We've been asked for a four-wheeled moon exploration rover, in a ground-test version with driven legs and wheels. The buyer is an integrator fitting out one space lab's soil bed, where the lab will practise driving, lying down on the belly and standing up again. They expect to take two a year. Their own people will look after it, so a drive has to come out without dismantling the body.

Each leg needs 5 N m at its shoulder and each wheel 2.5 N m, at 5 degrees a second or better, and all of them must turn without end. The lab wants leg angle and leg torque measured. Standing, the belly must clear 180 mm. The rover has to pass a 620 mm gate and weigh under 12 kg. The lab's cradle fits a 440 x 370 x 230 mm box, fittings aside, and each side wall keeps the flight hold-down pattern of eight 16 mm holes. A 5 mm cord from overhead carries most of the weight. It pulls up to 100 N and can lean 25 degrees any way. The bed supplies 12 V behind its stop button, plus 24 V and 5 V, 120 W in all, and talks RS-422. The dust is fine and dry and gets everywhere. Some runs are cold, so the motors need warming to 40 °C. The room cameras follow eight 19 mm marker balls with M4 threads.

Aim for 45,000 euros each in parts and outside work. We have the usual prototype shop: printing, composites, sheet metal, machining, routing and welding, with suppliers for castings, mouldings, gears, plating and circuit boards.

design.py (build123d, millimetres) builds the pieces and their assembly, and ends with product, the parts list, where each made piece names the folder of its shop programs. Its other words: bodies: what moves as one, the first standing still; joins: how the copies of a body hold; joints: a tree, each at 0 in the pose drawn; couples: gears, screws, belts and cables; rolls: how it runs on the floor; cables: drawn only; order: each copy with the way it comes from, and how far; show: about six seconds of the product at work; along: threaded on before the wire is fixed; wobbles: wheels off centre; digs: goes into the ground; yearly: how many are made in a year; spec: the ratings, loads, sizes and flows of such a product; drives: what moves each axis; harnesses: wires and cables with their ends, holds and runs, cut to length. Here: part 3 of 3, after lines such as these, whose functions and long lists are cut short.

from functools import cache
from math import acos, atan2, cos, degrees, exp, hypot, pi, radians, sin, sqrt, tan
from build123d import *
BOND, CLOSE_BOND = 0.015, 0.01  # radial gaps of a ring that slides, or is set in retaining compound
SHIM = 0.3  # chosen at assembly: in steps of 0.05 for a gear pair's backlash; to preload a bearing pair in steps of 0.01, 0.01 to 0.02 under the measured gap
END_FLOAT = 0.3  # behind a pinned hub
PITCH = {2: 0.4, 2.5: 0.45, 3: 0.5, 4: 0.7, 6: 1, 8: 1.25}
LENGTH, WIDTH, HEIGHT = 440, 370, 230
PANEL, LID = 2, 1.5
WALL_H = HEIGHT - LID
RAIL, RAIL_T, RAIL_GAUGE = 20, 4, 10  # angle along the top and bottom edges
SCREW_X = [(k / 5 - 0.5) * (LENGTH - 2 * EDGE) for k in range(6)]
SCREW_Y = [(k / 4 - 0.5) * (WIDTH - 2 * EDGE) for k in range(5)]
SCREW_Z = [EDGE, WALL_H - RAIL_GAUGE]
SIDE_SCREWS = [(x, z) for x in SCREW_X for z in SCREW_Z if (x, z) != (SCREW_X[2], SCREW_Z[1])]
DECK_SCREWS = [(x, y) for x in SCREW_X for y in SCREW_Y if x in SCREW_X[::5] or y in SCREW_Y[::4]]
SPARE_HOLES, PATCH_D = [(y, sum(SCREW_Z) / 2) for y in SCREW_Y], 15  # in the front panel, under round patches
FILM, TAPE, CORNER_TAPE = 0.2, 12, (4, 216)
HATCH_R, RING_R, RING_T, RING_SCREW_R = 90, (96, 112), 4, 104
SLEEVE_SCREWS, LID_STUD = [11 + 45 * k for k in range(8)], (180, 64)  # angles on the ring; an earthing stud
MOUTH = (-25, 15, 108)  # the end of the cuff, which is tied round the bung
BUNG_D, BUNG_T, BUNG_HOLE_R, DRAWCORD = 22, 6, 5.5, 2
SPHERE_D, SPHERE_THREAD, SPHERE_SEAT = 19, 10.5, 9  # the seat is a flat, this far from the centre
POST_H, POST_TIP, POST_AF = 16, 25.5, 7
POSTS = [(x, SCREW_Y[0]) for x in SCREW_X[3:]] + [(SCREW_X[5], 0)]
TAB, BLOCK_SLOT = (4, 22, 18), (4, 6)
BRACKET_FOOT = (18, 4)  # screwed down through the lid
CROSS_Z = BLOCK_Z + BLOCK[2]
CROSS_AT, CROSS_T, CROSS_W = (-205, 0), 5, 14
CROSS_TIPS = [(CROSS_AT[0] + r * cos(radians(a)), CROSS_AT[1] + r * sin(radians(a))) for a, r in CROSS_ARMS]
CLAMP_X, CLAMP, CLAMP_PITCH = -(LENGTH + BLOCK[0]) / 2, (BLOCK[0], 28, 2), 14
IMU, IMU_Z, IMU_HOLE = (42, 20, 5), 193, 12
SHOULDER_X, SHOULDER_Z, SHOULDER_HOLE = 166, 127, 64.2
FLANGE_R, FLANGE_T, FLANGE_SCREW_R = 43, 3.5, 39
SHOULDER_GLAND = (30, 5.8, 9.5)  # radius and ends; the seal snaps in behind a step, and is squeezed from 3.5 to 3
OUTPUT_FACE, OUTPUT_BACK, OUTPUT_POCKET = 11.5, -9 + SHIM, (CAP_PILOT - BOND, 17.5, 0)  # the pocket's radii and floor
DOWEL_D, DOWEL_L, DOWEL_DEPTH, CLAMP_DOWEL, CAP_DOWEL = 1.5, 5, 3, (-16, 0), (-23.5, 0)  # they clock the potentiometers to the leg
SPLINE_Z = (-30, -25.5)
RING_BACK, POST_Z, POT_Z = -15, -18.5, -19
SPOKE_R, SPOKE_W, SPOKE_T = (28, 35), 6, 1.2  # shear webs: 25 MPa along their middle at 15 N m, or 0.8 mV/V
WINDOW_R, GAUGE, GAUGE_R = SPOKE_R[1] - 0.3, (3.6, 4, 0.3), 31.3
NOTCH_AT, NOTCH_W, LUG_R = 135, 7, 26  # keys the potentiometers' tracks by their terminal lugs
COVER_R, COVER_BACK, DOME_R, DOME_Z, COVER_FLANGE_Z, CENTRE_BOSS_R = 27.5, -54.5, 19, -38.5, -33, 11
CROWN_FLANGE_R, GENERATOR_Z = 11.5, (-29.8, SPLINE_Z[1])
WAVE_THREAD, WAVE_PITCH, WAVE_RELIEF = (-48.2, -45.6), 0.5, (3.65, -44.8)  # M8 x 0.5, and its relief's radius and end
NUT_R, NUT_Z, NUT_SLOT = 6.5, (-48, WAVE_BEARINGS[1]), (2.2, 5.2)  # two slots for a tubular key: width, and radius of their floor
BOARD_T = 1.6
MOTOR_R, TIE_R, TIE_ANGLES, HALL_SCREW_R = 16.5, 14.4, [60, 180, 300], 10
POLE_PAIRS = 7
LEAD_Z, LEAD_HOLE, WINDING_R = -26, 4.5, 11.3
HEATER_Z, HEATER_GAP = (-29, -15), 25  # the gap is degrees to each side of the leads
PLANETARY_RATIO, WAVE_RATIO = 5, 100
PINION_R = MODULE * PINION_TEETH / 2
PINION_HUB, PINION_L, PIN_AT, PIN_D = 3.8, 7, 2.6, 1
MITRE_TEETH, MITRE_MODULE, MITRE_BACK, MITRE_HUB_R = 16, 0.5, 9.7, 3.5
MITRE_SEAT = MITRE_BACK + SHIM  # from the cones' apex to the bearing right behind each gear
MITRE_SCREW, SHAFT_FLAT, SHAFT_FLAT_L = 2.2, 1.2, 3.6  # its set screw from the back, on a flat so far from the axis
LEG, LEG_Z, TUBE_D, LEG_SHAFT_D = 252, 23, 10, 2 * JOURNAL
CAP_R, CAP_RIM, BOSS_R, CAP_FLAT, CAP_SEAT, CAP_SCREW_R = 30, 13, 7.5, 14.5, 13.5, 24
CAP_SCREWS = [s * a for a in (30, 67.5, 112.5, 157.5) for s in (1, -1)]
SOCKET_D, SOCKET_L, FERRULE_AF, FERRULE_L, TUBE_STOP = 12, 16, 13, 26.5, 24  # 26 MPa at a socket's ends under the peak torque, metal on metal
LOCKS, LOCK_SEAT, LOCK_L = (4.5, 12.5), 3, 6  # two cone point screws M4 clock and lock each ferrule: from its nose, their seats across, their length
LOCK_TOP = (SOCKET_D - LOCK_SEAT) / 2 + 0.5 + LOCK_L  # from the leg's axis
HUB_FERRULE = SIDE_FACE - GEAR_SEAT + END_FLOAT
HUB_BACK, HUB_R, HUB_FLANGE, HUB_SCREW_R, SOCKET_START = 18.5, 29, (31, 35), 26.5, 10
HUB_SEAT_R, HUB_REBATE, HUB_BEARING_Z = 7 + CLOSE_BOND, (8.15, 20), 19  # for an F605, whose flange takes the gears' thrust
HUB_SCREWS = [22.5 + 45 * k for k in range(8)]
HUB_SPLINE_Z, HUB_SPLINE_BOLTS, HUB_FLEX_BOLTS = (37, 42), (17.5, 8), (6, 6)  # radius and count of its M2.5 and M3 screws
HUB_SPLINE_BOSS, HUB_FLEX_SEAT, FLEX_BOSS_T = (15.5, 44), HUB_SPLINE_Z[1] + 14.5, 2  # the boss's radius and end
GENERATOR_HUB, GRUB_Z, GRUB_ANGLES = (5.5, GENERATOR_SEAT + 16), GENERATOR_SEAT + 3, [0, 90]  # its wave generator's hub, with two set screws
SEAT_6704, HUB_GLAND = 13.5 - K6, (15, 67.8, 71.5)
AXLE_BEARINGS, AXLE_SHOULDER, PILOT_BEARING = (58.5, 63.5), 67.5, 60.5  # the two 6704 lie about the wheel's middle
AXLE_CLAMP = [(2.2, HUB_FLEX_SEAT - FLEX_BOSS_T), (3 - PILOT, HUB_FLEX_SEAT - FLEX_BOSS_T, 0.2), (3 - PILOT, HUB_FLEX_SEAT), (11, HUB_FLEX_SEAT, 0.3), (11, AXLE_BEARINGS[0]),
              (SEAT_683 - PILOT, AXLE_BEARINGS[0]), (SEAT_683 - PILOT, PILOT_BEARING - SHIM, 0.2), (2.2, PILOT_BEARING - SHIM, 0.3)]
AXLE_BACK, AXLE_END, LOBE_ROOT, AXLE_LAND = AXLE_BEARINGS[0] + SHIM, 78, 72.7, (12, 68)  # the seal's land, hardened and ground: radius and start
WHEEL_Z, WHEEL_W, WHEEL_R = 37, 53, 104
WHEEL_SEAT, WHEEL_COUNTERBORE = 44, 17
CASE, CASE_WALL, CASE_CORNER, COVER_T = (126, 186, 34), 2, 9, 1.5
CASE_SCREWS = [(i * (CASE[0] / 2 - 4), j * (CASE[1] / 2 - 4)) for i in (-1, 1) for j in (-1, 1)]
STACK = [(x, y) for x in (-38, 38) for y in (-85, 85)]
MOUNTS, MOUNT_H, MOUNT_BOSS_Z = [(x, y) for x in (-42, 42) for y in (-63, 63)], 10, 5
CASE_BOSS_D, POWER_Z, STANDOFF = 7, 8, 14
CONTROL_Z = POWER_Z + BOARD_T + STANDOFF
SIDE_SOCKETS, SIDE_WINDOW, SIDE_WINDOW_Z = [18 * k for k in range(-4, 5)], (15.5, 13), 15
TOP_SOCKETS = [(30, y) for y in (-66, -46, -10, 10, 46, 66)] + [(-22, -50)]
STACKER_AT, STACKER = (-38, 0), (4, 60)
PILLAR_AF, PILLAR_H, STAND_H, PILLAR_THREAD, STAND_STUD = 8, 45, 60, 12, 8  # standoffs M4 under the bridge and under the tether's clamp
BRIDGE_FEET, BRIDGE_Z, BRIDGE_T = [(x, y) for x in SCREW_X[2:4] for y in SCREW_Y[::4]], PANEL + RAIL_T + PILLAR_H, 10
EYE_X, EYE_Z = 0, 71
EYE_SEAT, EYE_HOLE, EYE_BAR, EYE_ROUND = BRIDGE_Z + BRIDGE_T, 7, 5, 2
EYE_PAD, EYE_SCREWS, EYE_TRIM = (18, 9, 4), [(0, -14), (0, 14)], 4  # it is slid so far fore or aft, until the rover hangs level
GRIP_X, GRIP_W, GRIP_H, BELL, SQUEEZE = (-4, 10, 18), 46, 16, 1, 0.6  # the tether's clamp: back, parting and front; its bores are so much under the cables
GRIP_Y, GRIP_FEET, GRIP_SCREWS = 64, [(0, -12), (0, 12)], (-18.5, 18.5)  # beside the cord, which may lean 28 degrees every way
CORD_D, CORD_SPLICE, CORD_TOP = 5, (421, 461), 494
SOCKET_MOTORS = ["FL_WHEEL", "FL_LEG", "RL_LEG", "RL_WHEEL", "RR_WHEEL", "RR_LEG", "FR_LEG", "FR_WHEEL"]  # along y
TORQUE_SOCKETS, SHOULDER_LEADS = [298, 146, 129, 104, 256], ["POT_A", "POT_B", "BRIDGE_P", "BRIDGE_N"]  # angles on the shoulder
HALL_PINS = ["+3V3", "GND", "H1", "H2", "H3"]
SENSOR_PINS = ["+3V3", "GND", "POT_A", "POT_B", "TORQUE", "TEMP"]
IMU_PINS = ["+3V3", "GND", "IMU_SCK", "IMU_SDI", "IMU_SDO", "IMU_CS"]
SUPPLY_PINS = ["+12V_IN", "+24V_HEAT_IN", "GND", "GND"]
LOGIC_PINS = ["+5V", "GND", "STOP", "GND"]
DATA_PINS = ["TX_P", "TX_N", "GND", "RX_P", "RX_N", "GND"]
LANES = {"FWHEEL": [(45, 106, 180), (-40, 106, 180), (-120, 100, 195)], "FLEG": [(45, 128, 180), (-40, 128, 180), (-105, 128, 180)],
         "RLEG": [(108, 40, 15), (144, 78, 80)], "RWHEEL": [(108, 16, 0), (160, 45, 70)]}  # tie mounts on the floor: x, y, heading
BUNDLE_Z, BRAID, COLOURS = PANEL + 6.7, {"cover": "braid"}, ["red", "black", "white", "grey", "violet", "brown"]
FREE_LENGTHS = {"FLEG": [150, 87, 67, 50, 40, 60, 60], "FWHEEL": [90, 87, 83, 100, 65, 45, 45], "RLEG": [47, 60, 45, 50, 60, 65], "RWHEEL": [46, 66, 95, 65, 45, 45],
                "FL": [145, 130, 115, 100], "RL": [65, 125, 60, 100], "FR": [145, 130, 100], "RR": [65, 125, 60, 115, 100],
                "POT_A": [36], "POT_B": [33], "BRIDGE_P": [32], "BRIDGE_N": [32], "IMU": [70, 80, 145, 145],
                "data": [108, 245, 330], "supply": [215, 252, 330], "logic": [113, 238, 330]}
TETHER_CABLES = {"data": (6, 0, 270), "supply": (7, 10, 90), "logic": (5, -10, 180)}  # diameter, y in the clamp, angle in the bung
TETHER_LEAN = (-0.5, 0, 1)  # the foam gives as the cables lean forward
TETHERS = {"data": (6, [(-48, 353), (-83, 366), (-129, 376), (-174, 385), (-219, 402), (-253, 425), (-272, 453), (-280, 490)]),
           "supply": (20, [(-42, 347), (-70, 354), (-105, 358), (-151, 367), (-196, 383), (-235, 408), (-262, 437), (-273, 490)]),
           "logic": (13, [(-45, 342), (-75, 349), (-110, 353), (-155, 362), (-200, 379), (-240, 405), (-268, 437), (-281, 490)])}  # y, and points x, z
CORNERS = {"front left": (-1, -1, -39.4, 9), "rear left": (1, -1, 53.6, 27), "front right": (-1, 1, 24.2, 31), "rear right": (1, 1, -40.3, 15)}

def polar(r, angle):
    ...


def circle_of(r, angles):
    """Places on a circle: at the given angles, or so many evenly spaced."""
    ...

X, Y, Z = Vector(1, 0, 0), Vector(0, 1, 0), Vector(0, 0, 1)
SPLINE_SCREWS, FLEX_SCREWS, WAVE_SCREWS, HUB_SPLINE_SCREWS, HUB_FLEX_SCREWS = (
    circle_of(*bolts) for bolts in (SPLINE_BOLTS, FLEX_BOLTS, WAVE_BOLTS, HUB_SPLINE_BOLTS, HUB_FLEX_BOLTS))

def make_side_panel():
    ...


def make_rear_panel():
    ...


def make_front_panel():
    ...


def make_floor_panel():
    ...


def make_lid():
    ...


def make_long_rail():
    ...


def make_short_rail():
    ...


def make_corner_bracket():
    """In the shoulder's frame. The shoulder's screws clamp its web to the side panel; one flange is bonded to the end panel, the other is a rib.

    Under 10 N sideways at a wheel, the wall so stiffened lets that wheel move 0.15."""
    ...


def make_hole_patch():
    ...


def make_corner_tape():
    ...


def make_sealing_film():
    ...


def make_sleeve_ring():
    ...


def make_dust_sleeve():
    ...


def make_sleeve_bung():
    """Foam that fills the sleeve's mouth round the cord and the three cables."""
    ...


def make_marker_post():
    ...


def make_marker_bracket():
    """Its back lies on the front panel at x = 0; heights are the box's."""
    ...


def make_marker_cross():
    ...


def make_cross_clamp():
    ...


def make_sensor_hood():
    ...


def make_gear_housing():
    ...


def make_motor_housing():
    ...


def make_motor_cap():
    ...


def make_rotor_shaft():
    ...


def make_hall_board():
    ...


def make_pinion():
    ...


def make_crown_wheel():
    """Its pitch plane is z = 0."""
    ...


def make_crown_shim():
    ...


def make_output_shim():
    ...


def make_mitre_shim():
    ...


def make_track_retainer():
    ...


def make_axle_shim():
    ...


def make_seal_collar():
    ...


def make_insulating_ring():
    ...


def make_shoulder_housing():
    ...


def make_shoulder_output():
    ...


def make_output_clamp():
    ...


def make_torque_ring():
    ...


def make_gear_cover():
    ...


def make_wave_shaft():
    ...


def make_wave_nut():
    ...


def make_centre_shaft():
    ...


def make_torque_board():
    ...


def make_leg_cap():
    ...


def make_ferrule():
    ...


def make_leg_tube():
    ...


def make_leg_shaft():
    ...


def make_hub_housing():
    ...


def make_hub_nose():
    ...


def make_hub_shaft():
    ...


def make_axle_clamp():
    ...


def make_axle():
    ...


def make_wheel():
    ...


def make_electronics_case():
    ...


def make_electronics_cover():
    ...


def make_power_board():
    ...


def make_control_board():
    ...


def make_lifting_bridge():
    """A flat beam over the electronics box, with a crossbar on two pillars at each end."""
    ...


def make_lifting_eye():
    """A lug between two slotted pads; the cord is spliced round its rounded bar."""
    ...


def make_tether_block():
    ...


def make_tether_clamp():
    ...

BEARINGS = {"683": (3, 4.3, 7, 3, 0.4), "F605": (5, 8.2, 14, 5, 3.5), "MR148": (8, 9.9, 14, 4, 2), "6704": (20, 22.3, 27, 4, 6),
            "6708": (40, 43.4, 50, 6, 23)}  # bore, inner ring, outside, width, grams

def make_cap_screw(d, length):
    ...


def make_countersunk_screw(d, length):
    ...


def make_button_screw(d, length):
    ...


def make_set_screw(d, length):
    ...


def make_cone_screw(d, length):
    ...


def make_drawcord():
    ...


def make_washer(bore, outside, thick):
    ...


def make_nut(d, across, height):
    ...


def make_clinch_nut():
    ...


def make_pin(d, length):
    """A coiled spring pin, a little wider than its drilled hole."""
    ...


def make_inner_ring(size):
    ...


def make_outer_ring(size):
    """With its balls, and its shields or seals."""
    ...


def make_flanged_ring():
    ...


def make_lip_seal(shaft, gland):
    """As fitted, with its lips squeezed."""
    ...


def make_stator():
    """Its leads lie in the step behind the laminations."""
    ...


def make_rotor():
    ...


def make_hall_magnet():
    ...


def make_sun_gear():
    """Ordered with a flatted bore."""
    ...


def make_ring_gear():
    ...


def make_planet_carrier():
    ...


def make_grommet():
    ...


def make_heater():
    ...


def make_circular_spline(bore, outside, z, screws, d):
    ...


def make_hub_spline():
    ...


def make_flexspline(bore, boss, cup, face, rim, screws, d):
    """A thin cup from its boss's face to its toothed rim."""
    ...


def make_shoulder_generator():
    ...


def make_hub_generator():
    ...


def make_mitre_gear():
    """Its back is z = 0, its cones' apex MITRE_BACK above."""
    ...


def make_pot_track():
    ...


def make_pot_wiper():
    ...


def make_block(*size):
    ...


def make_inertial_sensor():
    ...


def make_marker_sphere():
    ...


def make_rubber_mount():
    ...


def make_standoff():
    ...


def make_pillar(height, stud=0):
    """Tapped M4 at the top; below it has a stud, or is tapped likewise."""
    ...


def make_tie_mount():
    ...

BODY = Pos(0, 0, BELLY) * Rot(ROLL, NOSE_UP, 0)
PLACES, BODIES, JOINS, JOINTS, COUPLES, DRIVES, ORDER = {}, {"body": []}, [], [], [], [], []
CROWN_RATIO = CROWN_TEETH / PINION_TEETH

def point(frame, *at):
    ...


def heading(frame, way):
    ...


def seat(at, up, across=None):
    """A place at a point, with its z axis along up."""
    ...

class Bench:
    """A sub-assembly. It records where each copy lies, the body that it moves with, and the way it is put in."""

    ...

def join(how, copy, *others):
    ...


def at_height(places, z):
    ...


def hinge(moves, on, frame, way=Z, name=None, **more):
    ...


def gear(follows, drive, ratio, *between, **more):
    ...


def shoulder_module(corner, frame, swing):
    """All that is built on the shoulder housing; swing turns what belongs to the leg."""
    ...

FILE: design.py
def leg_assembly(corner, frame, mitre, spin):
    """Cap, tube with its shaft, and hub with its gearing; mitre is the shoulder's gear that drives it, and spin turns the axle."""
    leg, wheel, leg_shaft, hub_shaft = (f"{corner} {n}" for n in ("leg", "wheel", "leg shaft", "hub shaft"))
    hub_frame = frame * seat((LEG, 0, 0), Z, -X)

    nose = Bench(corner + " hub nose", hub_frame, leg)
    shell = nose.put("Hub nose")
    outboard = nose.pressed_bearing("6704", AXLE_BEARINGS[1], Z, wheel, shell)
    nose.put("Hub seal", Z, Pos(0, 0, HUB_GLAND[1] + 0.1), snap=shell)
    axle = nose.put("Axle", Z, spin, wheel, press=outboard)  # a tube through the empty inboard seat backs the inner ring
    nose.pressed_bearing("6704", AXLE_BEARINGS[0], -Z, wheel, shell, axle)  # nose and axle lie on a stepped anvil
    nose.bearing("683", Pos(0, 0, PILOT_BEARING), -Z, hub_shaft, wheel, housing=axle)  # the hub shaft's pilot slides in it
    nose.put("Axle shim", -Z, spin * Pos(0, 0, AXLE_BACK - SHIM), wheel)
    nose.put("Axle clamp", -Z, spin, wheel)
    flexspline = nose.put("Hub flexspline", -Z, spin, wheel)
    nose.fasten("Screw M3x10", [point(spin, x, y, AXLE_CLAMP[0][1]) for x, y in HUB_FLEX_SCREWS], -Z, wheel)
    nose.put("Hub circular spline", -Z)
    nose.fasten("Screw M2.5x10", at_height(HUB_SPLINE_SCREWS, HUB_SPLINE_Z[0]), -Z)

    hub = Bench(corner + " hub", hub_frame, leg)
    housing = hub.put("Hub housing")
    spindle = Bench(hub_shaft, hub_frame, hub_shaft)
    shaft = spindle.put("Hub shaft")
    crown = spindle.crown(LEG_Z + PINION_R, "Button screw M3x6", shaft, Z)
    generator = spindle.put("Hub wave generator", Z)
    for angle in GRUB_ANGLES:
        spindle.fasten("Set screw M3x3", [(*polar(GENERATOR_HUB[0] - BOND, angle), GRUB_Z)], Vector(polar(1, angle)), glue=generator)
    hub.take(spindle, Z)
    hub.bearing("F605", Pos(0, 0, HUB_BEARING_Z), -Z, hub_shaft, housing=housing)  # one screw frees the shaft, to change the crown wheel's shim
    hub.fasten("Washer M3", [(0, 0, HUB_BEARING_Z)], -Z, hub_shaft)
    hub.fasten("Button screw M3x6", [(0, 0, HUB_BACK)], -Z, hub_shaft, glue=shaft)

    weldment = Bench(leg + " tube", frame, leg)
    tube = weldment.put("Leg tube", place=Pos(MITRE_SEAT + TUBE_STOP, 0, LEG_Z))
    ends = [((MITRE_SEAT, 0, LEG_Z), -X, -Z), ((LEG - HUB_FERRULE, 0, LEG_Z), X, Z)]
    # Square butt welds, TIG, fused through the wall with argon in the bore, in a turning jig that holds both ferrules by their screw seats.
    # They have the tube's own section: 152 MPa at the peak torque and 55 at the rated one, against a yield of 275
    ferrules = [weldment.put("Ferrule", out, seat(at, -out, side), weld=tube) for at, out, side in ends]
    strut = Bench(leg, frame, leg)
    strut.axle = axle
    strut.take(weldment)
    rings = [strut.bearing("683", seat(at, -out), out, leg_shaft, housing=ferrule)[0] for ferrule, (at, out, _) in zip(ferrules, ends)]
    shaft = strut.put("Leg shaft", X, Pos(0, 0, LEG_Z), leg_shaft, LEG, glue=rings[0])  # at the hub it slides, as it shrinks more than the tube
    driven = strut.mitre_gear(seat(ends[0][0], -X, Z), leg_shaft)
    place = seat(ends[1][0], X, Z) * Pos(0, 0, END_FLOAT)
    pinion = strut.put("Pinion", X, place, leg_shaft)
    strut.pin(place, leg_shaft, pinion, shaft)
    cap = strut.put("Leg cap", -X, travel=50)
    strut.fasten("Cone screw M4x6", [(MITRE_SEAT + x, 0, LEG_Z - LOCK_TOP) for x in LOCKS], -Z, glue=cap)
    strut.put("Dowel 1.5x5", -Z, Pos(*CAP_DOWEL, OUTPUT_FACE + DOWEL_DEPTH - DOWEL_L), press=cap)
    strut.take(hub, X)
    strut.fasten("Cone screw M4x6", [(LEG - HUB_FERRULE - x, 0, LEG_Z + LOCK_TOP) for x in LOCKS], Z, glue=housing)
    strut.take(nose, Z)  # once the crown wheel's backlash has been set in the open hub
    strut.fasten("Screw M2x6", [(LEG + x, y, 37.5) for x, y in circle_of(HUB_SCREW_R, HUB_SCREWS)], Z, travel=45)

    hinge(wheel, leg, hub_frame * Pos(0, 0, AXLE_BEARINGS[1] - 0.5))
    hinge(hub_shaft, leg, hub_frame * Pos(0, 0, 21.5))
    hinge(leg_shaft, leg, frame * Pos(LEG / 2, 0, LEG_Z), X)
    gear(hub_shaft, wheel, -WAVE_RATIO, generator, flexspline, unit=True)
    gear(leg_shaft, hub_shaft, CROWN_RATIO, pinion, crown)
    gear(corner + " centre shaft", leg_shaft, 1, mitre, driven)
    return strut


rover = Bench("rover", BODY)
INNER_X, INNER_Y = LENGTH / 2 - PANEL, WIDTH / 2 - PANEL


def rails(z, up):
    rover.step([rover.copy("Long rail", seat((0, s * INNER_Y, z), up, (-s * Y).cross(up))) for s in (-1, 1)], Z)
    for s in (-1, 1):
        rover.put("Short rail", Z, seat((s * INNER_X, 0, z), up, (-s * X).cross(up)))


floor = rover.put("Floor panel")
rails(PANEL, Z)
rover.fasten("Screw M4x6", at_height([p for p in DECK_SCREWS if p not in BRIDGE_FEET], 0), -Z)
rover.fasten("Screw M4x14", at_height(BRIDGE_FEET, 0), -Z)
tie_mounts = {(x, s * y): rover.copy("Tie mount", Pos(x, s * y, PANEL) * Rot(0, 0, s * angle), glue=floor) for lane in LANES.values() for x, y, angle in lane for s in (-1, 1)}
rover.step(list(tie_mounts.values()), Z)

box = Bench("electronics box", BODY * Pos(0, 0, PANEL + MOUNT_H))
box.put("Electronics case")
box.step([box.copy("Rubber mount", Pos(x, y, -MOUNT_H)) for x, y in MOUNTS], -Z)
power_board = box.put("Power board", Z, Pos(0, 0, POWER_Z))
stacker = box.put("Board connector", Z, Pos(*STACKER_AT, POWER_Z + BOARD_T), solder=power_board)
box.fasten("Standoff", at_height(STACK, POWER_Z + BOARD_T), Z)
control_board = box.put("Control board", Z, Pos(0, 0, CONTROL_Z), solder=stacker)
box.fasten("Screw M3x6", at_height(STACK, CONTROL_Z + BOARD_T), Z)
box_cover = box.put("Electronics cover", Z, Pos(0, 0, CASE[2]))
box.fasten("Button screw M3x6", at_height(CASE_SCREWS, CASE[2] + COVER_T), Z)
rover.take(box, Z)
rover.fasten("Button screw M3x6", at_height(MOUNTS, 0), -Z)

rover.fasten("Bridge pillar", at_height(BRIDGE_FEET, PANEL + RAIL_T), Z)
lift = Bench("lifting bridge", BODY)
eye_place, grip_place = Pos(EYE_X, 0, EYE_SEAT), Pos(EYE_X, GRIP_Y, EYE_SEAT + STAND_H)
lift.put("Lifting bridge", place=Pos(0, 0, BRIDGE_Z))
eye = lift.put("Lifting eye", Z, eye_place)
lift.fasten("Washer M4", [point(eye_place, *p, EYE_PAD[2]) for p in EYE_SCREWS], Z)
lift.fasten("Screw M4x14", [point(eye_place, *p, EYE_PAD[2] + 0.8) for p in EYE_SCREWS], Z)
lift.fasten("Tether pillar", [point(grip_place, *p, -STAND_H) for p in GRIP_FEET], Z)
tether_block = lift.put("Tether block", Z, grip_place)
lift.fasten("Screw M4x25", [point(grip_place, *p, GRIP_H) for p in GRIP_FEET], Z)
rover.take(lift, Z)
rover.fasten("Screw M4x16", at_height(BRIDGE_FEET, EYE_SEAT), Z)

side_panels = {}
for s in (-1, 1):
    side_panels[s] = rover.put("Side panel", s * Y, seat((0, s * (INNER_Y + PANEL / 2) + PANEL / 2, 0), -Y, X))
    rover.fasten("Screw M4x6", [(x, s * WIDTH / 2, z) for x, z in SIDE_SCREWS if z == SCREW_Z[0]], s * Y)
front_panel = rover.put("Front panel", -X, seat((-INNER_X, 0, 0), -X, -Y))
rear_panel = rover.put("Rear panel", X, seat((INNER_X, 0, 0), X, Y))
for s in (-1, 1):
    rover.fasten("Screw M4x6", [(s * LENGTH / 2, y, SCREW_Z[0]) for y in SCREW_Y], s * X)
shoulders = {corner: seat((end * SHOULDER_X, s * WIDTH / 2, SHOULDER_Z), s * Y, -Z) for corner, (end, s, *_) in CORNERS.items()}
for corner, (end, s, *_) in CORNERS.items():  # toughened epoxy, which also seals the corner; a plug in the shoulder's hole places the bracket
    join("glue", rover.put("Corner bracket", -s * Y - end * X, shoulders[corner], travel=25), side_panels[s], rear_panel if end > 0 else front_panel)

rails(WALL_H, -Z)
for s in (-1, 1):
    rover.put("Sealing film", s * Y, seat((0, s * (WIDTH + FILM) / 2 + FILM / 2, 0), -Y, X), travel=3, glue=side_panels[s])
    rover.fasten("Screw M4x6", [(x, s * WIDTH / 2, z) for x, z in SIDE_SCREWS if z == SCREW_Z[1]], s * Y)
rover.fasten("Screw M4x6", [(LENGTH / 2, y, SCREW_Z[1]) for y in SCREW_Y], X)
rover.fasten("Screw M4x6", [(-LENGTH / 2, y, SCREW_Z[1]) for y in SCREW_Y[::4]], -X)
rover.fasten("Wide washer M4", [(-LENGTH / 2, y, SCREW_Z[1]) for y in SCREW_Y[1::2]], -X)
rover.fasten("Screw M4x8", [(-LENGTH / 2 - 1, y, SCREW_Z[1]) for y in SCREW_Y[1::2]], -X)

modules, wheels = {}, {}
for corner, (end, s, swing, turn) in CORNERS.items():
    place = shoulders[corner]
    modules[corner] = module = shoulder_module(corner, BODY * place, Rot(0, 0, swing))
    rover.put("Insulating ring", place=place)
    rover.take(module)
    for step in rover.steps[-2:]:  # they come and go with only the lid off
        step["path"] = [[round(length * v, 3) for v in heading(BODY, way)] for way, length in ((-s * Y, 50), (-end * X, 25), (Z, HEIGHT))]
    collar = Bench(corner + " collar", BODY * place)
    collar.put("Shoulder seal", -Z, Pos(0, 0, SHOULDER_GLAND[1] + 0.1), snap=collar.put("Seal collar"))
    rover.take(collar, s * Y)
    rover.fasten("Countersunk screw M2.5x12", [point(place, x, y, FLANGE_T) for x, y in circle_of(FLANGE_SCREW_R, 8)], s * Y)
    leg_place = place * Rot(0, 0, swing)
    strut = leg_assembly(corner, BODY * leg_place, module.mitre, Rot(0, 0, turn - swing - 180))
    rover.take(strut, s * Y)
    rover.fasten("Screw M2x6", [point(leg_place, x, y, CAP_SEAT) for x, y in circle_of(CAP_SCREW_R, CAP_SCREWS)], s * Y, corner + " leg")
    wheel_place = leg_place * Pos(LEG, 0, WHEEL_Z) * Rot(0, 0, turn - swing)
    wheels[corner] = rover.put("Wheel", s * Y, wheel_place, corner + " wheel", 60)
    rover.fasten("Washer M8", [point(wheel_place, 0, 0, WHEEL_SEAT)], s * Y, corner + " wheel")
    rover.fasten("Screw M8x14", [point(wheel_place, 0, 0, WHEEL_SEAT + 1.6)], s * Y, corner + " wheel", glue=strut.axle)
    # Peak: 8.8 mN m/A x 2227 x 70 % with warm gears, at the stalled drivers' mean of 1.1 A for a leg and 0.6 A for a wheel.
    # The strain wave sets' repeated peaks, 19 and 11 N m, would take an efficiency of 88 %; cold, at 50 %, the drives give twice their rated torque
    DRIVES.append({"joint": corner + " shoulder", "by": [module.leg_motor.stator, module.leg_motor.rotor], "rated": 5.4, "peak": 15, "speed": 5.9})
    DRIVES.append({"joint": corner + " wheel", "by": [module.wheel_motor.stator, module.wheel_motor.rotor], "rated": 2.5, "peak": 8, "speed": 5.9, "with": corner + " shoulder"})

sensor_place = seat((-LENGTH / 2, 0, IMU_Z), -X, -Y)
inertial_sensor = rover.put("Inertial sensor", -X, sensor_place, glue=front_panel)
rover.put("Sensor hood", -X, sensor_place, glue=front_panel)
rover.fasten("Hole patch", [(-LENGTH / 2, y, z) for y, z in SPARE_HOLES], -X, glue=front_panel)
tapes = rover.step([rover.copy("Corner tape", seat((-LENGTH / 2, s * (WIDTH - CORNER_TAPE[0]) / 2, CORNER_TAPE[1] / 2), -X, Y), glue=front_panel) for s in (-1, 1)], -X)
tether_clamp = rover.put("Tether clamp", X, grip_place)
rover.fasten("Screw M4x16", [point(grip_place, GRIP_X[2], y, GRIP_H / 2) for y in GRIP_SCREWS], X)

top = Bench("lid", BODY)
lid = top.put("Lid", place=Pos(0, 0, WALL_H))
join("press", lid, *top.fasten("Clinch nut", at_height(circle_of(RING_SCREW_R, SLEEVE_SCREWS), WALL_H), -Z))
top.fasten("Screw M4x10", [(*LID_STUD, WALL_H)], -Z)
top.fasten("Nut M4", [(*LID_STUD, HEIGHT)], Z)
rover.take(top, Z)
foot_screw = (SCREW_X[0], 0)
rover.fasten("Screw M4x6", at_height([p for p in DECK_SCREWS if p not in (*POSTS, foot_screw)], HEIGHT), Z)
sleeve = rover.put("Dust sleeve", Z, Pos(0, 0, HEIGHT))
rover.put("Sleeve ring", Z, Pos(0, 0, HEIGHT), travel=120, glue=sleeve)  # the hem lifts with it, so the hatch opens with lid and markers in place
rover.fasten("Screw M3x8", at_height(circle_of(RING_SCREW_R, SLEEVE_SCREWS), HEIGHT + RING_T), Z)
mouth = Pos(0, 0, HEIGHT - BUNG_T) * Pos(MOUTH)
bung = rover.put("Sleeve bung", Z, mouth, glue=sleeve)
drawcord = rover.put("Drawcord", place=mouth * Pos(0, 0, BUNG_T - DRAWCORD))
rover.steps[-1]["in_place"] = "tied"
JOINS.append([drawcord, sleeve, "tie"])
rover.fasten("Marker post", at_height(POSTS, HEIGHT), Z)
rover.put("Marker bracket", -X, Pos(-LENGTH / 2, 0, 0))
rover.fasten("Countersunk screw M4x10", [(-LENGTH / 2 - TAB[0], 0, SCREW_Z[1])], -X)
rover.fasten("Screw M4x10", [(*foot_screw, HEIGHT + BRACKET_FOOT[1])], Z)
cross = rover.put("Marker cross", Z, Pos(0, 0, CROSS_Z))
rover.put("Cross clamp", Z, Pos(CLAMP_X, 0, CROSS_Z + CROSS_T))
rover.fasten("Button screw M3x12", [(CLAMP_X, s * CLAMP_PITCH / 2, CROSS_Z + CROSS_T + CLAMP[2]) for s in (-1, 1)], Z)
rover.fasten("Stud M4x12", at_height(CROSS_TIPS, CROSS_Z + 13), Z, glue=cross)
rover.fasten("Marker sphere", at_height(POSTS, HEIGHT + POST_H) + at_height(CROSS_TIPS, CROSS_Z + CROSS_T), Z)
ORDER.extend(rover.steps)


# ---------------------------------------------------------------- wiring: all but the tether stays in the box, so that legs and wheels turn without end
FREE, BUILT, ONE_OFF = object(), wheels["rear right"], "by its housing, which fits no other socket"


def via(*points):
    return [point(BODY, *p) for p in points]


def hold(at, along, **by):
    return {**by, "at": point(BODY, *at), "along": heading(BODY, Vector(along))}


def lead(copy, frame, at, out, row, pitch, by="lead"):
    return {"on": copy, "by": by, "at": point(frame, *at), "out": heading(frame, out), "row": heading(frame, row), "pitch": pitch}


def socket(board, number, keyed="by its label and its length", **more):
    return {"board": board, "ref": f"J{number}", "keyed": keyed, **more}


def harness(name, kind, runs, **more):
    """Each FREE of the runs takes the next free length of that kind of harness."""
    lengths = iter(FREE_LENGTHS[kind])
    return {"name": name, "after": BUILT, "runs": [{**cover, "via": [next(lengths) if v is FREE else v for v in run]} for run, cover in runs], **more}


def initials(corner):
    return "".join(word[0] for word in corner.upper().split())


def motor_harness(corner, kind):
    """Phases, heater and Hall signals of one motor: a pigtail that is made on the bench, with both its plugs, and later tied along the floor to its driver."""
    (end, s, *_), code = CORNERS[corner], initials(corner)
    motor, net, lane = getattr(modules[corner], kind + "_motor"), f"{code}_{kind.upper()}", LANES[code[0] + kind.upper()]
    row = [y for y in SIDE_SOCKETS if y][SOCKET_MOTORS.index(net)]
    holds = {f"t{k}": hold((x, s * y, BUNDLE_Z), polar(1, s * angle), tie=tie_mounts[x, s * y], after=BUILT) for k, (x, y, angle) in enumerate(lane)}
    turn = via((72 + (lane[0][1] - abs(row)) / 2, (row + s * lane[0][1]) / 2, 18)) if end < 0 else []
    trunk = ["driver", FREE, *turn, *(v for name in holds for v in (name, FREE)), "fork"]
    x = end * SHOULDER_X
    if kind == "leg":
        holds["fork"], loop = hold((x - 20 * end, s * (120 - 6 * end), 30), (-1, 0, 1) if end < 0 else (0, s, 1)), (x - 6 * end, s * 140, 40)
    else:
        holds["fork"], loop = hold((x, s * 88, 78), Z), (x, s * 72, 116)
    threaded = {"fitted_in_place": True}  # both housings are loaded on the bench, once the stator's leads have passed the grommet
    ends = {"driver": socket(power_board, SOCKET_MOTORS.index(net) + 1, after=BUILT, **threaded), "hall": socket(motor.board, 1, **threaded),
            "phases": lead(motor.stator, motor.frame, (WINDING_R, 0, LEAD_Z), X, Y, 1.1),
            "heater": lead(motor.heater, motor.frame * Rot(0, 0, HEATER_GAP + 8), (MOTOR_R + 0.3, 0, LEAD_Z), X, Z, 1.5, "solder")}
    wires = [[f"{net}_{phase}", f"driver.{k}", f"phases.{k}", f"AWG24 {colour} PTFE", 1.5] for k, (phase, colour) in enumerate(zip("UVW", ("yellow", "green", "blue")), 1)]
    wires += [[name, f"driver.{k + 3}", f"heater.{k}", "AWG26 orange PTFE", 0.1] for k, name in enumerate(("+24V_HEAT", code + "_HEATER"), 1)]
    wires += [[f"{net}_{pin}>{pin}" if k > 2 else pin, f"driver.{k + 5}", f"hall.{k}", f"AWG26 {COLOURS[k - 1]} PTFE", 0.02] for k, pin in enumerate(HALL_PINS, 1)]
    runs = [(trunk, BRAID), (["fork", FREE, *via(loop), "hall"], {}), (["fork", FREE, "phases"], {}), (["fork", FREE, "heater"], {})]
    return harness(f"{corner} {kind} motor", code[0] + kind.upper(), runs, ends=ends, holds=holds, wires=wires, after=motor.timed)


def sensor_harness(corner, number):
    """From a shoulder's torque board along the side wall, away from the phases, to the control board."""
    (end, s, *_), code = CORNERS[corner], initials(corner)
    x, y = TOP_SOCKETS[number - 1]
    x, wall, module = x + 12 + 10 * end, s * (INNER_Y - 1.8), modules[corner]
    holds, run = {}, ["control", FREE, *via((x - 6 - 2 * end, y + s * 20, 68))]
    if end > 0:
        holds["box"] = hold((x, s * 89, PANEL + MOUNT_H + CASE[2] + COVER_T + 1.8), s * Y, by="tape", on=box_cover)
        run += ["box", FREE]
    holds |= {"low": hold((x, wall, 95), Z, by="tape", on=side_panels[s]), "high": hold((end * 75, wall, 140), (end, 0, 0.3), by="tape", on=side_panels[s])}
    run += [*via((x, s * 155, 66)), "low", FREE, "high", FREE]
    if end == s:  # the socket lies beyond the motors
        holds["over"] = hold((end * SHOULDER_X, s * 142, SHOULDER_Z + CENTRE_BOSS_R + 1.8), end * X, by="tape", on=module.cover)
        run += [*via((end * 120, s * 145, 143)), "over", FREE, *via((end * 188, s * 126, 134), (end * 201, s * 126, 112)), "shoulder"]
    else:
        run += [*via((end * 112, s * 140, 125)), "shoulder"]
    wires = [[f"{code}_{pin}>{pin}" if k > 2 else pin, f"control.{k}", f"shoulder.{k}", f"AWG26 {COLOURS[k - 1]} PTFE", 0.02] for k, pin in enumerate(SENSOR_PINS, 1)]
    ends = {"control": socket(control_board, number), "shoulder": socket(module.board, 1)}
    return harness(corner + " sensors", code, [(run, BRAID)], ends=ends, holds=holds, wires=wires)


def shoulder_leads(corner):
    """The potentiometers' and strain gauges' own leads, over the torque board's inner edge."""
    module = modules[corner]
    frame, gap = module.frame, sum(SPOKE_R) / 2
    starts = [lead(pot, frame * Rot(0, 0, NOTCH_AT + turn), (LUG_R, 0, z), X, Y, 0.75) for pot, turn, z in zip(module.pots, (3.6, -3.6), (-13.5, -16.5))]
    starts += [lead(gauge, frame, (0, s * GAUGE_R, RING_BACK - GAUGE[2]), -Z, s * X, 0.75) for gauge, s in zip(module.gauges, (1, -1))]
    for k, (start, net, first, last) in enumerate(zip(starts, SHOULDER_LEADS, (NOTCH_AT + 4, NOTCH_AT - 4, 93, 267), TORQUE_SOCKETS[1:]), 2):
        run = ["sensor", FREE, point(frame, *polar(gap, first), -23), point(frame, *polar(36, (first + last) / 2), -33), "board"]
        tabs = (3, 2, 1) if net == "BRIDGE_N" else (1, 2, 3)  # the gauges lie half a turn apart and torque shears them alike, so one is fed the other way round
        wires = [[name, f"sensor.{tab}", f"board.{pin}", f"AWG30 {colour} PTFE", 0.01]
                 for pin, (tab, name, colour) in enumerate(zip(tabs, ("+3V3", net, "GND"), ("red", "white", "black")), 1)]
        yield harness(f"{corner} {net}", net, [(run, {})], ends={"sensor": start, "board": socket(module.board, k)}, wires=wires, after=module.board)


def inertial_harness():
    wall, (x, y) = 1.8 - INNER_X, TOP_SOCKETS[-1]
    holds = {"high": hold((wall, 0, IMU_Z - 50), -Z, by="tape", on=front_panel), "low": hold((wall, 0, 65), -Z, by="tape", on=front_panel),
             "floor": hold((-110, y / 2, PANEL + 1.8), (1, -0.3, 0), by="tape", on=floor)}
    ends = {"sensor": lead(inertial_sensor, BODY, (-LENGTH / 2, 0, IMU_Z), X, Y, 1), "control": socket(control_board, len(TOP_SOCKETS))}
    run = ["sensor", FREE, *via((wall + 16, 0, IMU_Z - 15)), "high", FREE, "low", FREE, "floor", FREE, *via((-75, y + 8, 55), (x - 18, y, 74)), "control"]
    wires = [[pin, f"sensor.{k}", f"control.{k}", f"AWG26 {COLOURS[k - 1]} PTFE", 0.02] for k, pin in enumerate(IMU_PINS, 1)]
    return harness("inertial sensor", "IMU", [(run, BRAID)], ends=ends, holds=holds, wires=wires, after=inertial_sensor)


def tether():
    """Three cables from the test bed, through the sleeve's bung; the clamp on the lifting bridge takes their pull.

    Each plug fits one socket only: the supply's is a Nano-Fit 2x2, the logic's a Micro-Fit 2x2, the data's an SL 6."""
    for name, kind, nets, amps, plug, loop in (
            ("supply", "4x0.5 white cable", SUPPLY_PINS, 4, socket(power_board, 9, ONE_OFF, out=heading(BODY, X)), via((100, 10, 50), (70, 48, 78), (28, 70, 94))),
            ("logic", "4x0.25 grey cable", LOGIC_PINS, 0.4, socket(control_board, 3, ONE_OFF), []),
            ("data", "3x2x0.14 blue twisted-pair cable", DATA_PINS, 0.03, socket(control_board, 4, ONE_OFF), [])):
        (d, groove, angle), (y, way) = TETHER_CABLES[name], TETHERS[name]
        *way, last = via(*((x, y, z) for x, z in way))
        holds = {"clamp": hold(point(grip_place, GRIP_X[1], groove, GRIP_H / 2), Z, by=tether_block),
                 "bung": hold(point(mouth, *polar(BUNG_HOLE_R, angle), BUNG_T / 2), TETHER_LEAN, by=bung, after=bung)}
        ends = {"plug": plug, "bed": {"by": "open", "at": last, "out": heading(BODY, -Z)}}
        cable = {"kind": kind, "d": d, "from": "plug", "to": "bed", "cores": [[net, str(k), str(k), COLOURS[k - 1], amps] for k, net in enumerate(nets, 1)]}
        yield harness(name + " tether", name, [(["plug", FREE, *loop, "clamp", FREE, "bung", FREE, *way, "bed"], {})], ends=ends, holds=holds, cables=[cable], after=tapes[0])


def copies(name, piece):
    return [place * piece for place in PLACES[name]]


if __name__ == "__main__":
    assembly = Compound(children=[
        *copies("Floor panel", make_floor_panel()),  # Floor panel
        *copies("Side panel", make_side_panel()),  # Side panel
        *copies("Front panel", make_front_panel()),  # Front panel
        *copies("Rear panel", make_rear_panel()),  # Rear panel
        *copies("Lid", make_lid()),  # Lid
        *copies("Long rail", make_long_rail()),  # Long rail
        *copies("Short rail", make_short_rail()),  # Short rail
        *copies("Corner bracket", make_corner_bracket()),  # Corner bracket
        *copies("Corner tape", make_corner_tape()),  # Corner tape
        *copies("Hole patch", make_hole_patch()),  # Hole patch
        *copies("Sealing film", make_sealing_film()),  # Sealing film
        *copies("Dust sleeve", make_dust_sleeve()),  # Dust sleeve
        *copies("Sleeve bung", make_sleeve_bung()),  # Sleeve bung
        *copies("Drawcord", make_drawcord()),  # Drawcord
        *copies("Sleeve ring", make_sleeve_ring()),  # Sleeve ring
        *copies("Marker post", make_marker_post()),  # Marker post
        *copies("Marker bracket", make_marker_bracket()),  # Marker bracket
        *copies("Marker cross", make_marker_cross()),  # Marker cross
        *copies("Cross clamp", make_cross_clamp()),  # Cross clamp
        *copies("Marker sphere", make_marker_sphere()),  # Marker sphere
        *copies("Inertial sensor", make_inertial_sensor()),  # Inertial sensor
        *copies("Sensor hood", make_sensor_hood()),  # Sensor hood
        *copies("Lifting bridge", make_lifting_bridge()),  # Lifting bridge
        *copies("Tether block", make_tether_block()),  # Tether block
        *copies("Tether clamp", make_tether_clamp()),  # Tether clamp
        *copies("Lifting eye", make_lifting_eye()),  # Lifting eye
        *copies("Bridge pillar", make_pillar(PILLAR_H)),  # Bridge pillar
        *copies("Tether pillar", make_pillar(STAND_H, STAND_STUD)),  # Tether pillar
        *copies("Electronics case", make_electronics_case()),  # Electronics case
        *copies("Electronics cover", make_electronics_cover()),  # Electronics cover
        *copies("Power board", make_power_board()),  # Power board
        *copies("Control board", make_control_board()),  # Control board
        *copies("Standoff", make_standoff()),  # Standoff
        *copies("Tie mount", make_tie_mount()),  # Tie mount
        *copies("Rubber mount", make_rubber_mount()),  # Rubber mount
        *copies("Gear housing", make_gear_housing()),  # Gear housing
        *copies("Motor housing", make_motor_housing()),  # Motor housing
        *copies("Motor cap", make_motor_cap()),  # Motor cap
        *copies("Rotor shaft", make_rotor_shaft()),  # Rotor shaft
        *copies("Stator", make_stator()),  # Stator
        *copies("Rotor", make_rotor()),  # Rotor
        *copies("Hall magnet", make_hall_magnet()),  # Hall magnet
        *copies("Hall board", make_hall_board()),  # Hall board
        *copies("Heater", make_heater()),  # Heater
        *copies("Grommet", make_grommet()),  # Grommet
        *copies("Sun gear", make_sun_gear()),  # Sun gear
        *copies("Ring gear", make_ring_gear()),  # Ring gear
        *copies("Planet carrier", make_planet_carrier()),  # Planet carrier
        *copies("Pinion", make_pinion()),  # Pinion
        *copies("Crown wheel", make_crown_wheel()),  # Crown wheel
        *copies("Crown shim", make_crown_shim()),  # Crown shim
        *copies("Output shim", make_output_shim()),  # Output shim
        *copies("Axle shim", make_axle_shim()),  # Axle shim
        *copies("Mitre shim", make_mitre_shim()),  # Mitre shim
        *copies("Track retainer", make_track_retainer()),  # Track retainer
        *copies("Mitre gear", make_mitre_gear()),  # Mitre gear
        *copies("Seal collar", make_seal_collar()),  # Seal collar
        *copies("Insulating ring", make_insulating_ring()),  # Insulating ring
        *copies("Shoulder housing", make_shoulder_housing()),  # Shoulder housing
        *copies("Shoulder output", make_shoulder_output()),  # Shoulder output
        *copies("Output clamp", make_output_clamp()),  # Output clamp
        *copies("Torque ring", make_torque_ring()),  # Torque ring
        *copies("Torque board", make_torque_board()),  # Torque board
        *copies("Gear cover", make_gear_cover()),  # Gear cover
        *copies("Wave shaft", make_wave_shaft()),  # Wave shaft
        *copies("Wave nut", make_wave_nut()),  # Wave nut
        *copies("Centre shaft", make_centre_shaft()),  # Centre shaft
        *copies("Leg cap", make_leg_cap()),  # Leg cap
        *copies("Ferrule", make_ferrule()),  # Ferrule
        *copies("Leg tube", make_leg_tube()),  # Leg tube
        *copies("Leg shaft", make_leg_shaft()),  # Leg shaft
        *copies("Hub housing", make_hub_housing()),  # Hub housing
        *copies("Hub nose", make_hub_nose()),  # Hub nose
        *copies("Hub shaft", make_hub_shaft()),  # Hub shaft
        *copies("Axle", make_axle()),  # Axle
        *copies("Axle clamp", make_axle_clamp()),  # Axle clamp
        *copies("Wheel", make_wheel()),  # Wheel
        *copies("Clinch nut", make_clinch_nut()),  # Clinch nut
        *copies("Potentiometer track", make_pot_track()),  # Potentiometer track
        *copies("Potentiometer wiper", make_pot_wiper()),  # Potentiometer wiper
        *copies("Strain gauge", make_block(*GAUGE)),  # Strain gauge
        *copies("Board connector", make_block(*STACKER, STANDOFF)),  # Board connector
        *copies("Shoulder circular spline", make_circular_spline(17.9, 25, SPLINE_Z, SPLINE_SCREWS, 3)),  # Shoulder circular spline
        *copies("Shoulder flexspline", make_flexspline(5.5, 11.5, 17.8, POT_Z, GENERATOR_Z[0], FLEX_SCREWS, 3)),  # Shoulder flexspline
        *copies("Shoulder wave generator", make_shoulder_generator()),  # Shoulder wave generator

        *copies("Hub circular spline", make_hub_spline()),  # Hub circular spline
        *copies("Hub flexspline", make_flexspline(3, 8.9, 14.2, HUB_FLEX_SEAT, HUB_SPLINE_Z[0], HUB_FLEX_SCREWS, 3)),  # Hub flexspline
        *copies("Hub wave generator", make_hub_generator()),  # Hub wave generator
        *copies("Shoulder seal", make_lip_seal(54, 60)),  # Shoulder seal
        *copies("Hub seal", make_lip_seal(24, 30)),  # Hub seal
        *copies("Bearing 683 inner", make_inner_ring("683")),  # Bearing 683 inner
        *copies("Bearing 683 outer", make_outer_ring("683")),  # Bearing 683 outer
        *copies("Bearing F605 inner", make_inner_ring("F605")),  # Bearing F605 inner
        *copies("Bearing F605 outer", make_flanged_ring()),  # Bearing F605 outer
        *copies("Bearing MR148 inner", make_inner_ring("MR148")),  # Bearing MR148 inner
        *copies("Bearing MR148 outer", make_outer_ring("MR148")),  # Bearing MR148 outer
        *copies("Bearing 6704 inner", make_inner_ring("6704")),  # Bearing 6704 inner
        *copies("Bearing 6704 outer", make_outer_ring("6704")),  # Bearing 6704 outer
        *copies("Bearing 6708 inner", make_inner_ring("6708")),  # Bearing 6708 inner
        *copies("Bearing 6708 outer", make_outer_ring("6708")),  # Bearing 6708 outer
        *copies("Screw M2x6", make_cap_screw(2, 6)),  # Screw M2x6
        *copies("Screw M2x25", make_cap_screw(2, 25)),  # Screw M2x25
        *copies("Screw M2.5x10", make_cap_screw(2.5, 10)),  # Screw M2.5x10
        *copies("Screw M3x6", make_cap_screw(3, 6)),  # Screw M3x6
        *copies("Screw M3x8", make_cap_screw(3, 8)),  # Screw M3x8
        *copies("Screw M3x10", make_cap_screw(3, 10)),  # Screw M3x10
        *copies("Screw M3x12", make_cap_screw(3, 12)),  # Screw M3x12
        *copies("Screw M3x20", make_cap_screw(3, 20)),  # Screw M3x20
        *copies("Screw M4x6", make_cap_screw(4, 6)),  # Screw M4x6
        *copies("Screw M4x8", make_cap_screw(4, 8)),  # Screw M4x8
        *copies("Screw M4x10", make_cap_screw(4, 10)),  # Screw M4x10
        *copies("Screw M4x14", make_cap_screw(4, 14)),  # Screw M4x14
        *copies("Screw M4x16", make_cap_screw(4, 16)),  # Screw M4x16
        *copies("Screw M4x25", make_cap_screw(4, 25)),  # Screw M4x25
        *copies("Screw M8x14", make_cap_screw(8, 14)),  # Screw M8x14
        *copies("Button screw M3x6", make_button_screw(3, 6)),  # Button screw M3x6
        *copies("Button screw M3x8", make_button_screw(3, 8)),  # Button screw M3x8
        *copies("Button screw M3x12", make_button_screw(3, 12)),  # Button screw M3x12
        *copies("Countersunk screw M2.5x12", make_countersunk_screw(2.5, 12)),  # Countersunk screw M2.5x12
        *copies("Countersunk screw M4x10", make_countersunk_screw(4, 10)),  # Countersunk screw M4x10
        *copies("Cone screw M4x6", make_cone_screw(4, LOCK_L)),  # Cone screw M4x6
        *copies("Set screw M3x3", make_set_screw(3, 3)),  # Set screw M3x3
        *copies("Set screw M3x4", make_set_screw(3, 4)),  # Set screw M3x4
        *copies("Set screw M3x6", make_set_screw(3, 6)),  # Set screw M3x6
        *copies("Stud M4x12", make_set_screw(4, 12)),  # Stud M4x12
        *copies("Nut M4", make_nut(4, 7, 3.2)),  # Nut M4
        *copies("Washer M2", make_washer(2.2, 5, 0.3)),  # Washer M2
        *copies("Washer M3", make_washer(3.2, 7, 0.5)),  # Washer M3
        *copies("Washer M4", make_washer(4.3, 9, 0.8)),  # Washer M4
        *copies("Washer M8", make_washer(8.4, 16, 1.6)),  # Washer M8
        *copies("Wide washer M4", make_washer(4.3, 12, 1)),  # Wide washer M4
        *copies("Cross pin", make_pin(PIN_D, 5)),  # Cross pin
        *copies("Dowel 1.5x5", make_pin(DOWEL_D, DOWEL_L)),  # Dowel 1.5x5
    ])


def made(material, finish, *names, **more):
    return {name: {"folder": name.lower().replace(" ", "_"), "material": material, "finish": finish, **more} for name in names}


def bought(name, finish, material, grams, **more):
    """The pieces of one bought unit, each with its grams."""
    return {piece: {"bought": name, "finish": finish, "material": material, "grams": mass, **more} for piece, mass in grams.items()}


def thread(male, d, z0, z1, at=(0, 0)):
    return {"male": male, "d": d, "pitch": PITCH[d], "from": [*at, z0], "to": [*at, z1]}


def stance(angle, *raised):
    return {f"{corner} shoulder": round(end * -s * angle - swing, 1) if corner in raised else 0 for corner, (end, s, swing, _) in CORNERS.items()}


def cord(d, colour, start, end, strand=0):
    """A stretch of the cord that takes most of the rover's weight: the line, its taped splice, or a strand of the loop above."""
    bar = Vector(EYE_X, 0, EYE_Z)
    way = (mouth * Pos(BUNG_HOLE_R, 0, BUNG_T / 2)).position - bar
    through = [["body", point(BODY, bar + way * (z - EYE_Z) / way.Z + X * strand * apart), heading(BODY, way)] for z, apart in ((start, 2), (end, 6))]
    return {"d": d, "finish": colour + " plastic", "through": through}


MOTOR = "frameless brushless motor ILM 25x04, 24 V, 0.032 N m"
SHOULDER_GEAR, HUB_GEAR = "strain wave gear set CSD-14-100-2A", "strain wave gear set CSF-11-100-2A"
product = {
    "name": "(MMX) Phobos rover, ground test model",
    "yearly": 2,
    "pieces": {
        **made("phenolic laminate", "#55555a plastic", "Side panel"),
        **made("phenolic laminate", "#262426 plastic", "Front panel", "Rear panel", "Floor panel"),
        **made("phenolic laminate", "#b9a66a plastic", "Insulating ring"),
        **made("PET", "#b8770f plastic", "Sealing film", "Corner tape", flexible=True),
        **made("PET", "#141414 plastic", "Hole patch", flexible=True),
        **made("foam", "black rubber", "Sleeve bung"),
        **made("PET", "#d08a0a plastic", "Sensor hood"),
        **made("fabric", "#1c2030 plastic", "Dust sleeve"),
        **made("aluminium 5052-H32", "aluminium", "Lid", "Sleeve ring", "Cross clamp", "Electronics cover", "Lifting bridge", "Corner bracket"),
        **made("aluminium 7075-T6", "aluminium", "Marker cross", threads=[thread(False, 4, 0, CROSS_T, tip) for tip in CROSS_TIPS]),
        **made("aluminium 6063-T6", "aluminium", "Long rail", "Short rail"),
        **made("aluminium 6061-T6", "aluminium", "Electronics case", "Tether block", "Tether clamp"),
        **made("aluminium 7075-T6", "aluminium", "Seal collar", "Shoulder housing", "Shoulder output", "Output clamp", "Torque ring", "Gear cover", "Gear housing",
               "Motor housing", "Motor cap", "Leg cap", "Hub housing", "Hub nose", "Axle clamp", "Wheel", "Marker bracket", "Lifting eye"),
        **made("titanium grade 2", "titanium", "Leg tube", "Ferrule"),  # Ti-6Al-4V, which the shop doesn't stock
        **made("stainless steel 304", "stainless steel", "Crown shim", "Output shim", "Axle shim", "Mitre shim", "Track retainer"),
        **made("stainless steel 303", "stainless steel", "Rotor shaft", "Centre shaft", "Leg shaft", "Hub shaft"),
        **made("stainless steel 303", "stainless steel", "Wave shaft", threads=[thread(True, 8, *WAVE_THREAD) | {"pitch": WAVE_PITCH}]),
        **made("brass C360", "brass", "Wave nut", threads=[thread(False, 8, *NUT_Z) | {"pitch": WAVE_PITCH}]),
        **made("stainless steel 303", "stainless steel", "Marker post", threads=[thread(True, 4, -1.5, -6), thread(True, 4, POST_H + 1.5, POST_TIP)]),
        **made("stainless steel 420", "stainless steel", "Pinion", "Crown wheel", "Axle"),
        **made("FR4", "green plastic", "Hall board", "Torque board", "Power board", "Control board"),
        **bought(MOTOR, "copper", "copper", {"Stator": 9}),
        **bought(MOTOR, "nickel", "NdFeB", {"Rotor": 3}),
        **bought("planetary gear set 24 mm, 5:1, three planets on ball bearings", "steel", "stainless steel", {"Sun gear": 0.4, "Ring gear": 5, "Planet carrier": 9}),
        **bought(SHOULDER_GEAR, "steel", "stainless steel", {"Shoulder circular spline": 30, "Shoulder flexspline": 9}),
        **bought(SHOULDER_GEAR, "steel", "stainless steel", {"Shoulder wave generator": 21}, threads=[thread(False, 3, *GENERATOR_Z, at) for at in WAVE_SCREWS]),
        **bought(HUB_GEAR, "steel", "stainless steel", {"Hub circular spline": 22, "Hub flexspline": 8}),
        **bought(HUB_GEAR, "steel", "stainless steel", {"Hub wave generator": 21},
                 threads=[thread(False, 3, GRUB_Z, GRUB_Z, polar(GENERATOR_HUB[0], a)) | {"to": [*polar(2.5, a), GRUB_Z]} for a in GRUB_ANGLES]),
        **bought("mitre gear, module 0.5, 16 teeth, bore 3, hub tapped M3, stainless", "stainless steel", "stainless steel", {"Mitre gear": 1.2},
                 threads=[thread(False, 3, MITRE_SCREW, MITRE_SCREW, (0, MITRE_HUB_R)) | {"to": [0, 1.5, MITRE_SCREW]}]),
        **bought("flat hollow-shaft potentiometer 48 x 23, 10k, endless, with keyed bore and terminal lug", "black plastic", "PEEK", {"Potentiometer track": 4, "Potentiometer wiper": 3}),
        **bought(f"commutation ring magnet 10 x 3 x 3, {2 * POLE_PAIRS} poles", "nickel", "NdFeB", {"Hall magnet": 1.5}),
        **bought("polyimide foil heater 24 V 2 W", "#c8701a plastic", "polyimide", {"Heater": 0.6}, flexible=True),
        **bought("foil strain gauge for shear, two grids at +-45 degrees, half bridge 350 ohm", "#c8701a plastic", "polyimide", {"Strain gauge": 0.01}),
        **bought("spring-loaded PTFE lip seal 54 x 60 x 3.5", "white plastic", "PTFE", {"Shoulder seal": 3}, flexible=True),
        **bought("spring-loaded PTFE lip seal 24 x 30 x 3.5", "white plastic", "PTFE", {"Hub seal": 1.4}, flexible=True),
        **bought("inertial sensor, six axes, 3.3 V, with lead", "aluminium", "aluminium", {"Inertial sensor": 9}),
        **bought("retro-reflective marker sphere 19 mm, M4", "#b4b2b0 plastic", "plastic", {"Marker sphere": 3}, threads=[thread(False, 4, 0, SPHERE_THREAD)]),
        **bought("vibration mount 10 x 10, M3 stud and thread", "black rubber", "rubber", {"Rubber mount": 2.5}, threads=[thread(False, 3, 0, 5), thread(True, 3, MOUNT_H, MOUNT_H + 5)]),
        **bought("hexagon standoff M3 x 14, male-female", "brass", "brass", {"Standoff": 2.5}, threads=[thread(True, 3, 0, -6), thread(False, 3, STANDOFF, STANDOFF - 6)]),
        **bought("board-to-board header and socket 2 x 30, 2 mm pitch, 14 mm stack", "black plastic", "plastic", {"Board connector": 4}),
        **bought("self-adhesive cable tie mount 19 x 19", "white plastic", "PA6", {"Tie mount": 0.7}),
        **bought("coiled spring pin ISO 8750 1 x 5", "stainless steel", "stainless spring steel", {"Cross pin": 0.03}),
        **bought("coiled spring pin ISO 8750 1.5 x 5", "stainless steel", "stainless spring steel", {"Dowel 1.5x5": 0.06}),
        **bought("cone point set screw ISO 4027 M4 x 6, stainless", "stainless steel", "stainless steel", {"Cone screw M4x6": 0.35}, threads=[thread(True, 4, 0, 1.5 - LOCK_L)]),
        **bought("braided polyester cord 2 mm", "#1c2030 plastic", "fabric", {"Drawcord": 0.5}),
        **bought("lead-through grommet 4.5 x 3.7 x 3.5", "black rubber", "silicone", {"Grommet": 0.03}),
        **bought(f"hexagon standoff M4 x {PILLAR_H}, female-female, aluminium", "aluminium", "aluminium", {"Bridge pillar": 6},
                 threads=[thread(False, 4, 0, PILLAR_THREAD), thread(False, 4, PILLAR_H, PILLAR_H - PILLAR_THREAD)]),
        **bought(f"hexagon standoff M4 x {STAND_H}, male-female, stainless", "stainless steel", "stainless steel", {"Tether pillar": 26},
                 threads=[thread(True, 4, 0, -STAND_STUD), thread(False, 4, STAND_H, STAND_H - PILLAR_THREAD)]),
        **bought("wide washer ISO 7093 M4, stainless", "stainless steel", "stainless steel", {"Wide washer M4": 0.8}),
        **{f"Bearing 683 {ring}": {"bought": "BEARING 683"} for ring in ("inner", "outer")},
        **{f"Bearing {size} {ring}": {"bought": f"ball bearing {size}-{closure}, stainless", "finish": "steel", "material": "stainless steel", "grams": BEARINGS[size][4] * share}
           for size, closure in (("MR148", "ZZ"), ("F605", "2RS"), ("6704", "ZZ"), ("6708", "ZZ")) for ring, share in (("inner", 0.4), ("outer", 0.6))},
        **{name: {"bought": standard + name[len(kind):], "finish": "stainless steel"} for name in PLACES for kind, standard in {
            "Screw": "ISO4762", "Button screw": "ISO7380", "Countersunk screw": "ISO10642", "Set screw": "ISO4026", "Stud": "ISO4026", "Nut": "ISO4032",
            "Washer": "ISO7089", "Clinch nut": "CLINCH M3"}.items() if name.startswith(kind)},
        **{"Screw " + size: {"bought": "ISO4762 " + size, "finish": "blackened steel"} for size in ("M3x10", "M3x12", "M3x20")},  # class 12.9, on the strain wave sets
    },
    "bodies": BODIES,
    # The board connector's header and socket unplug from each other, and the clinch nuts are clinched, not only pressed
    # Every screw in metal is set with removable thread locker; only some are listed as glued
    # Planetary, crown and mitre teeth, both strain wave sets' teeth, cups and wave generators get a film of strain wave gear grease; the potentiometers stay dry
    "joins": JOINS,
    "joints": JOINTS,  # all endless; the controller keeps the two legs of a side apart
    "couples": COUPLES,
    "drives": DRIVES,
    "rolls": {"along": [-1, 0, 0], "wheels": [[corner + " wheel", wheel] for corner, wheel in wheels.items()],
              "wobbles": True},  # the wheels run true, but on hard ground they step from paddle to paddle
    "digs": list(wheels.values()),  # only their paddles sink into the soil
    # Rails, from the test bed's supplies through the tether: 12 V 5 A for the drives, behind the bed's stop button, which so cuts all eight;
    # 24 V 1 A for the heaters; 5 V 1 A for the logic, from which the control board makes 3.3 V. Each has a fuse at its socket.
    # Motors with their Hall boards and heaters: one driver and socket each on the power board (J1 to J8; up to 1.2 A, and all bear 4.5 A peaks).
    # The controller works each motor's torque out from its driver's draw and its Hall steps, and stops a drive on excess torque, or when the steps fail to come.
    # No brakes: with the cord carrying most of the weight, the gears' friction holds the legs.
    # Potentiometers, strain gauges, thermistor: torque board, then control board J1, J2, J5, J6. Inertial sensor: J7. Stop contact: J3. RS-422: J4.
    # Each shoulder's torque is zeroed by its board's trimmer on the bench, before the leg goes on; the controller tares what drifts.
    "harnesses": [*(motor_harness(corner, kind) for corner in CORNERS for kind in ("leg", "wheel")), *map(sensor_harness, CORNERS, (1, 2, 6, 5)),
                  *(leads for corner in CORNERS for leads in shoulder_leads(corner)), inertial_harness(), *tether()],
    "cables": [cord(CORD_D, "#d9731a", EYE_Z + EYE_BAR / 2, CORD_SPLICE[0]), cord(10, "#d9a514", *CORD_SPLICE), *(cord(4, "#c9c4b8", CORD_SPLICE[1], CORD_TOP, s) for s in (-1, 1))],
    "order": ORDER,
    "show": [{"move": {"roll": 350}, "seconds": 2},
             *({"move": stance(75, corner), "seconds": 0.5} for corner in CORNERS),
             {"move": stance(180, *CORNERS), "seconds": 1.2}, {"move": stance(0), "seconds": 1.2}],
    "spec": {"volts": 24, "watts": 120, "hot": {f"Heater-{k + 1}": 40 for k in range(len(SOCKET_MOTORS))},
             "loads": [{"joint": "front left shoulder", "newton_metres": 5}, {"joint": "front left wheel", "newton_metres": 2.5},
                       {"on": eye, "newtons": 100, "way": [0, 0, 1]},
                       *({"on": eye, "newtons": 100, "way": heading(BODY, Z + lean * tan(radians(25)))} for lean in (X, Y))],
             "grams": 9500},
}
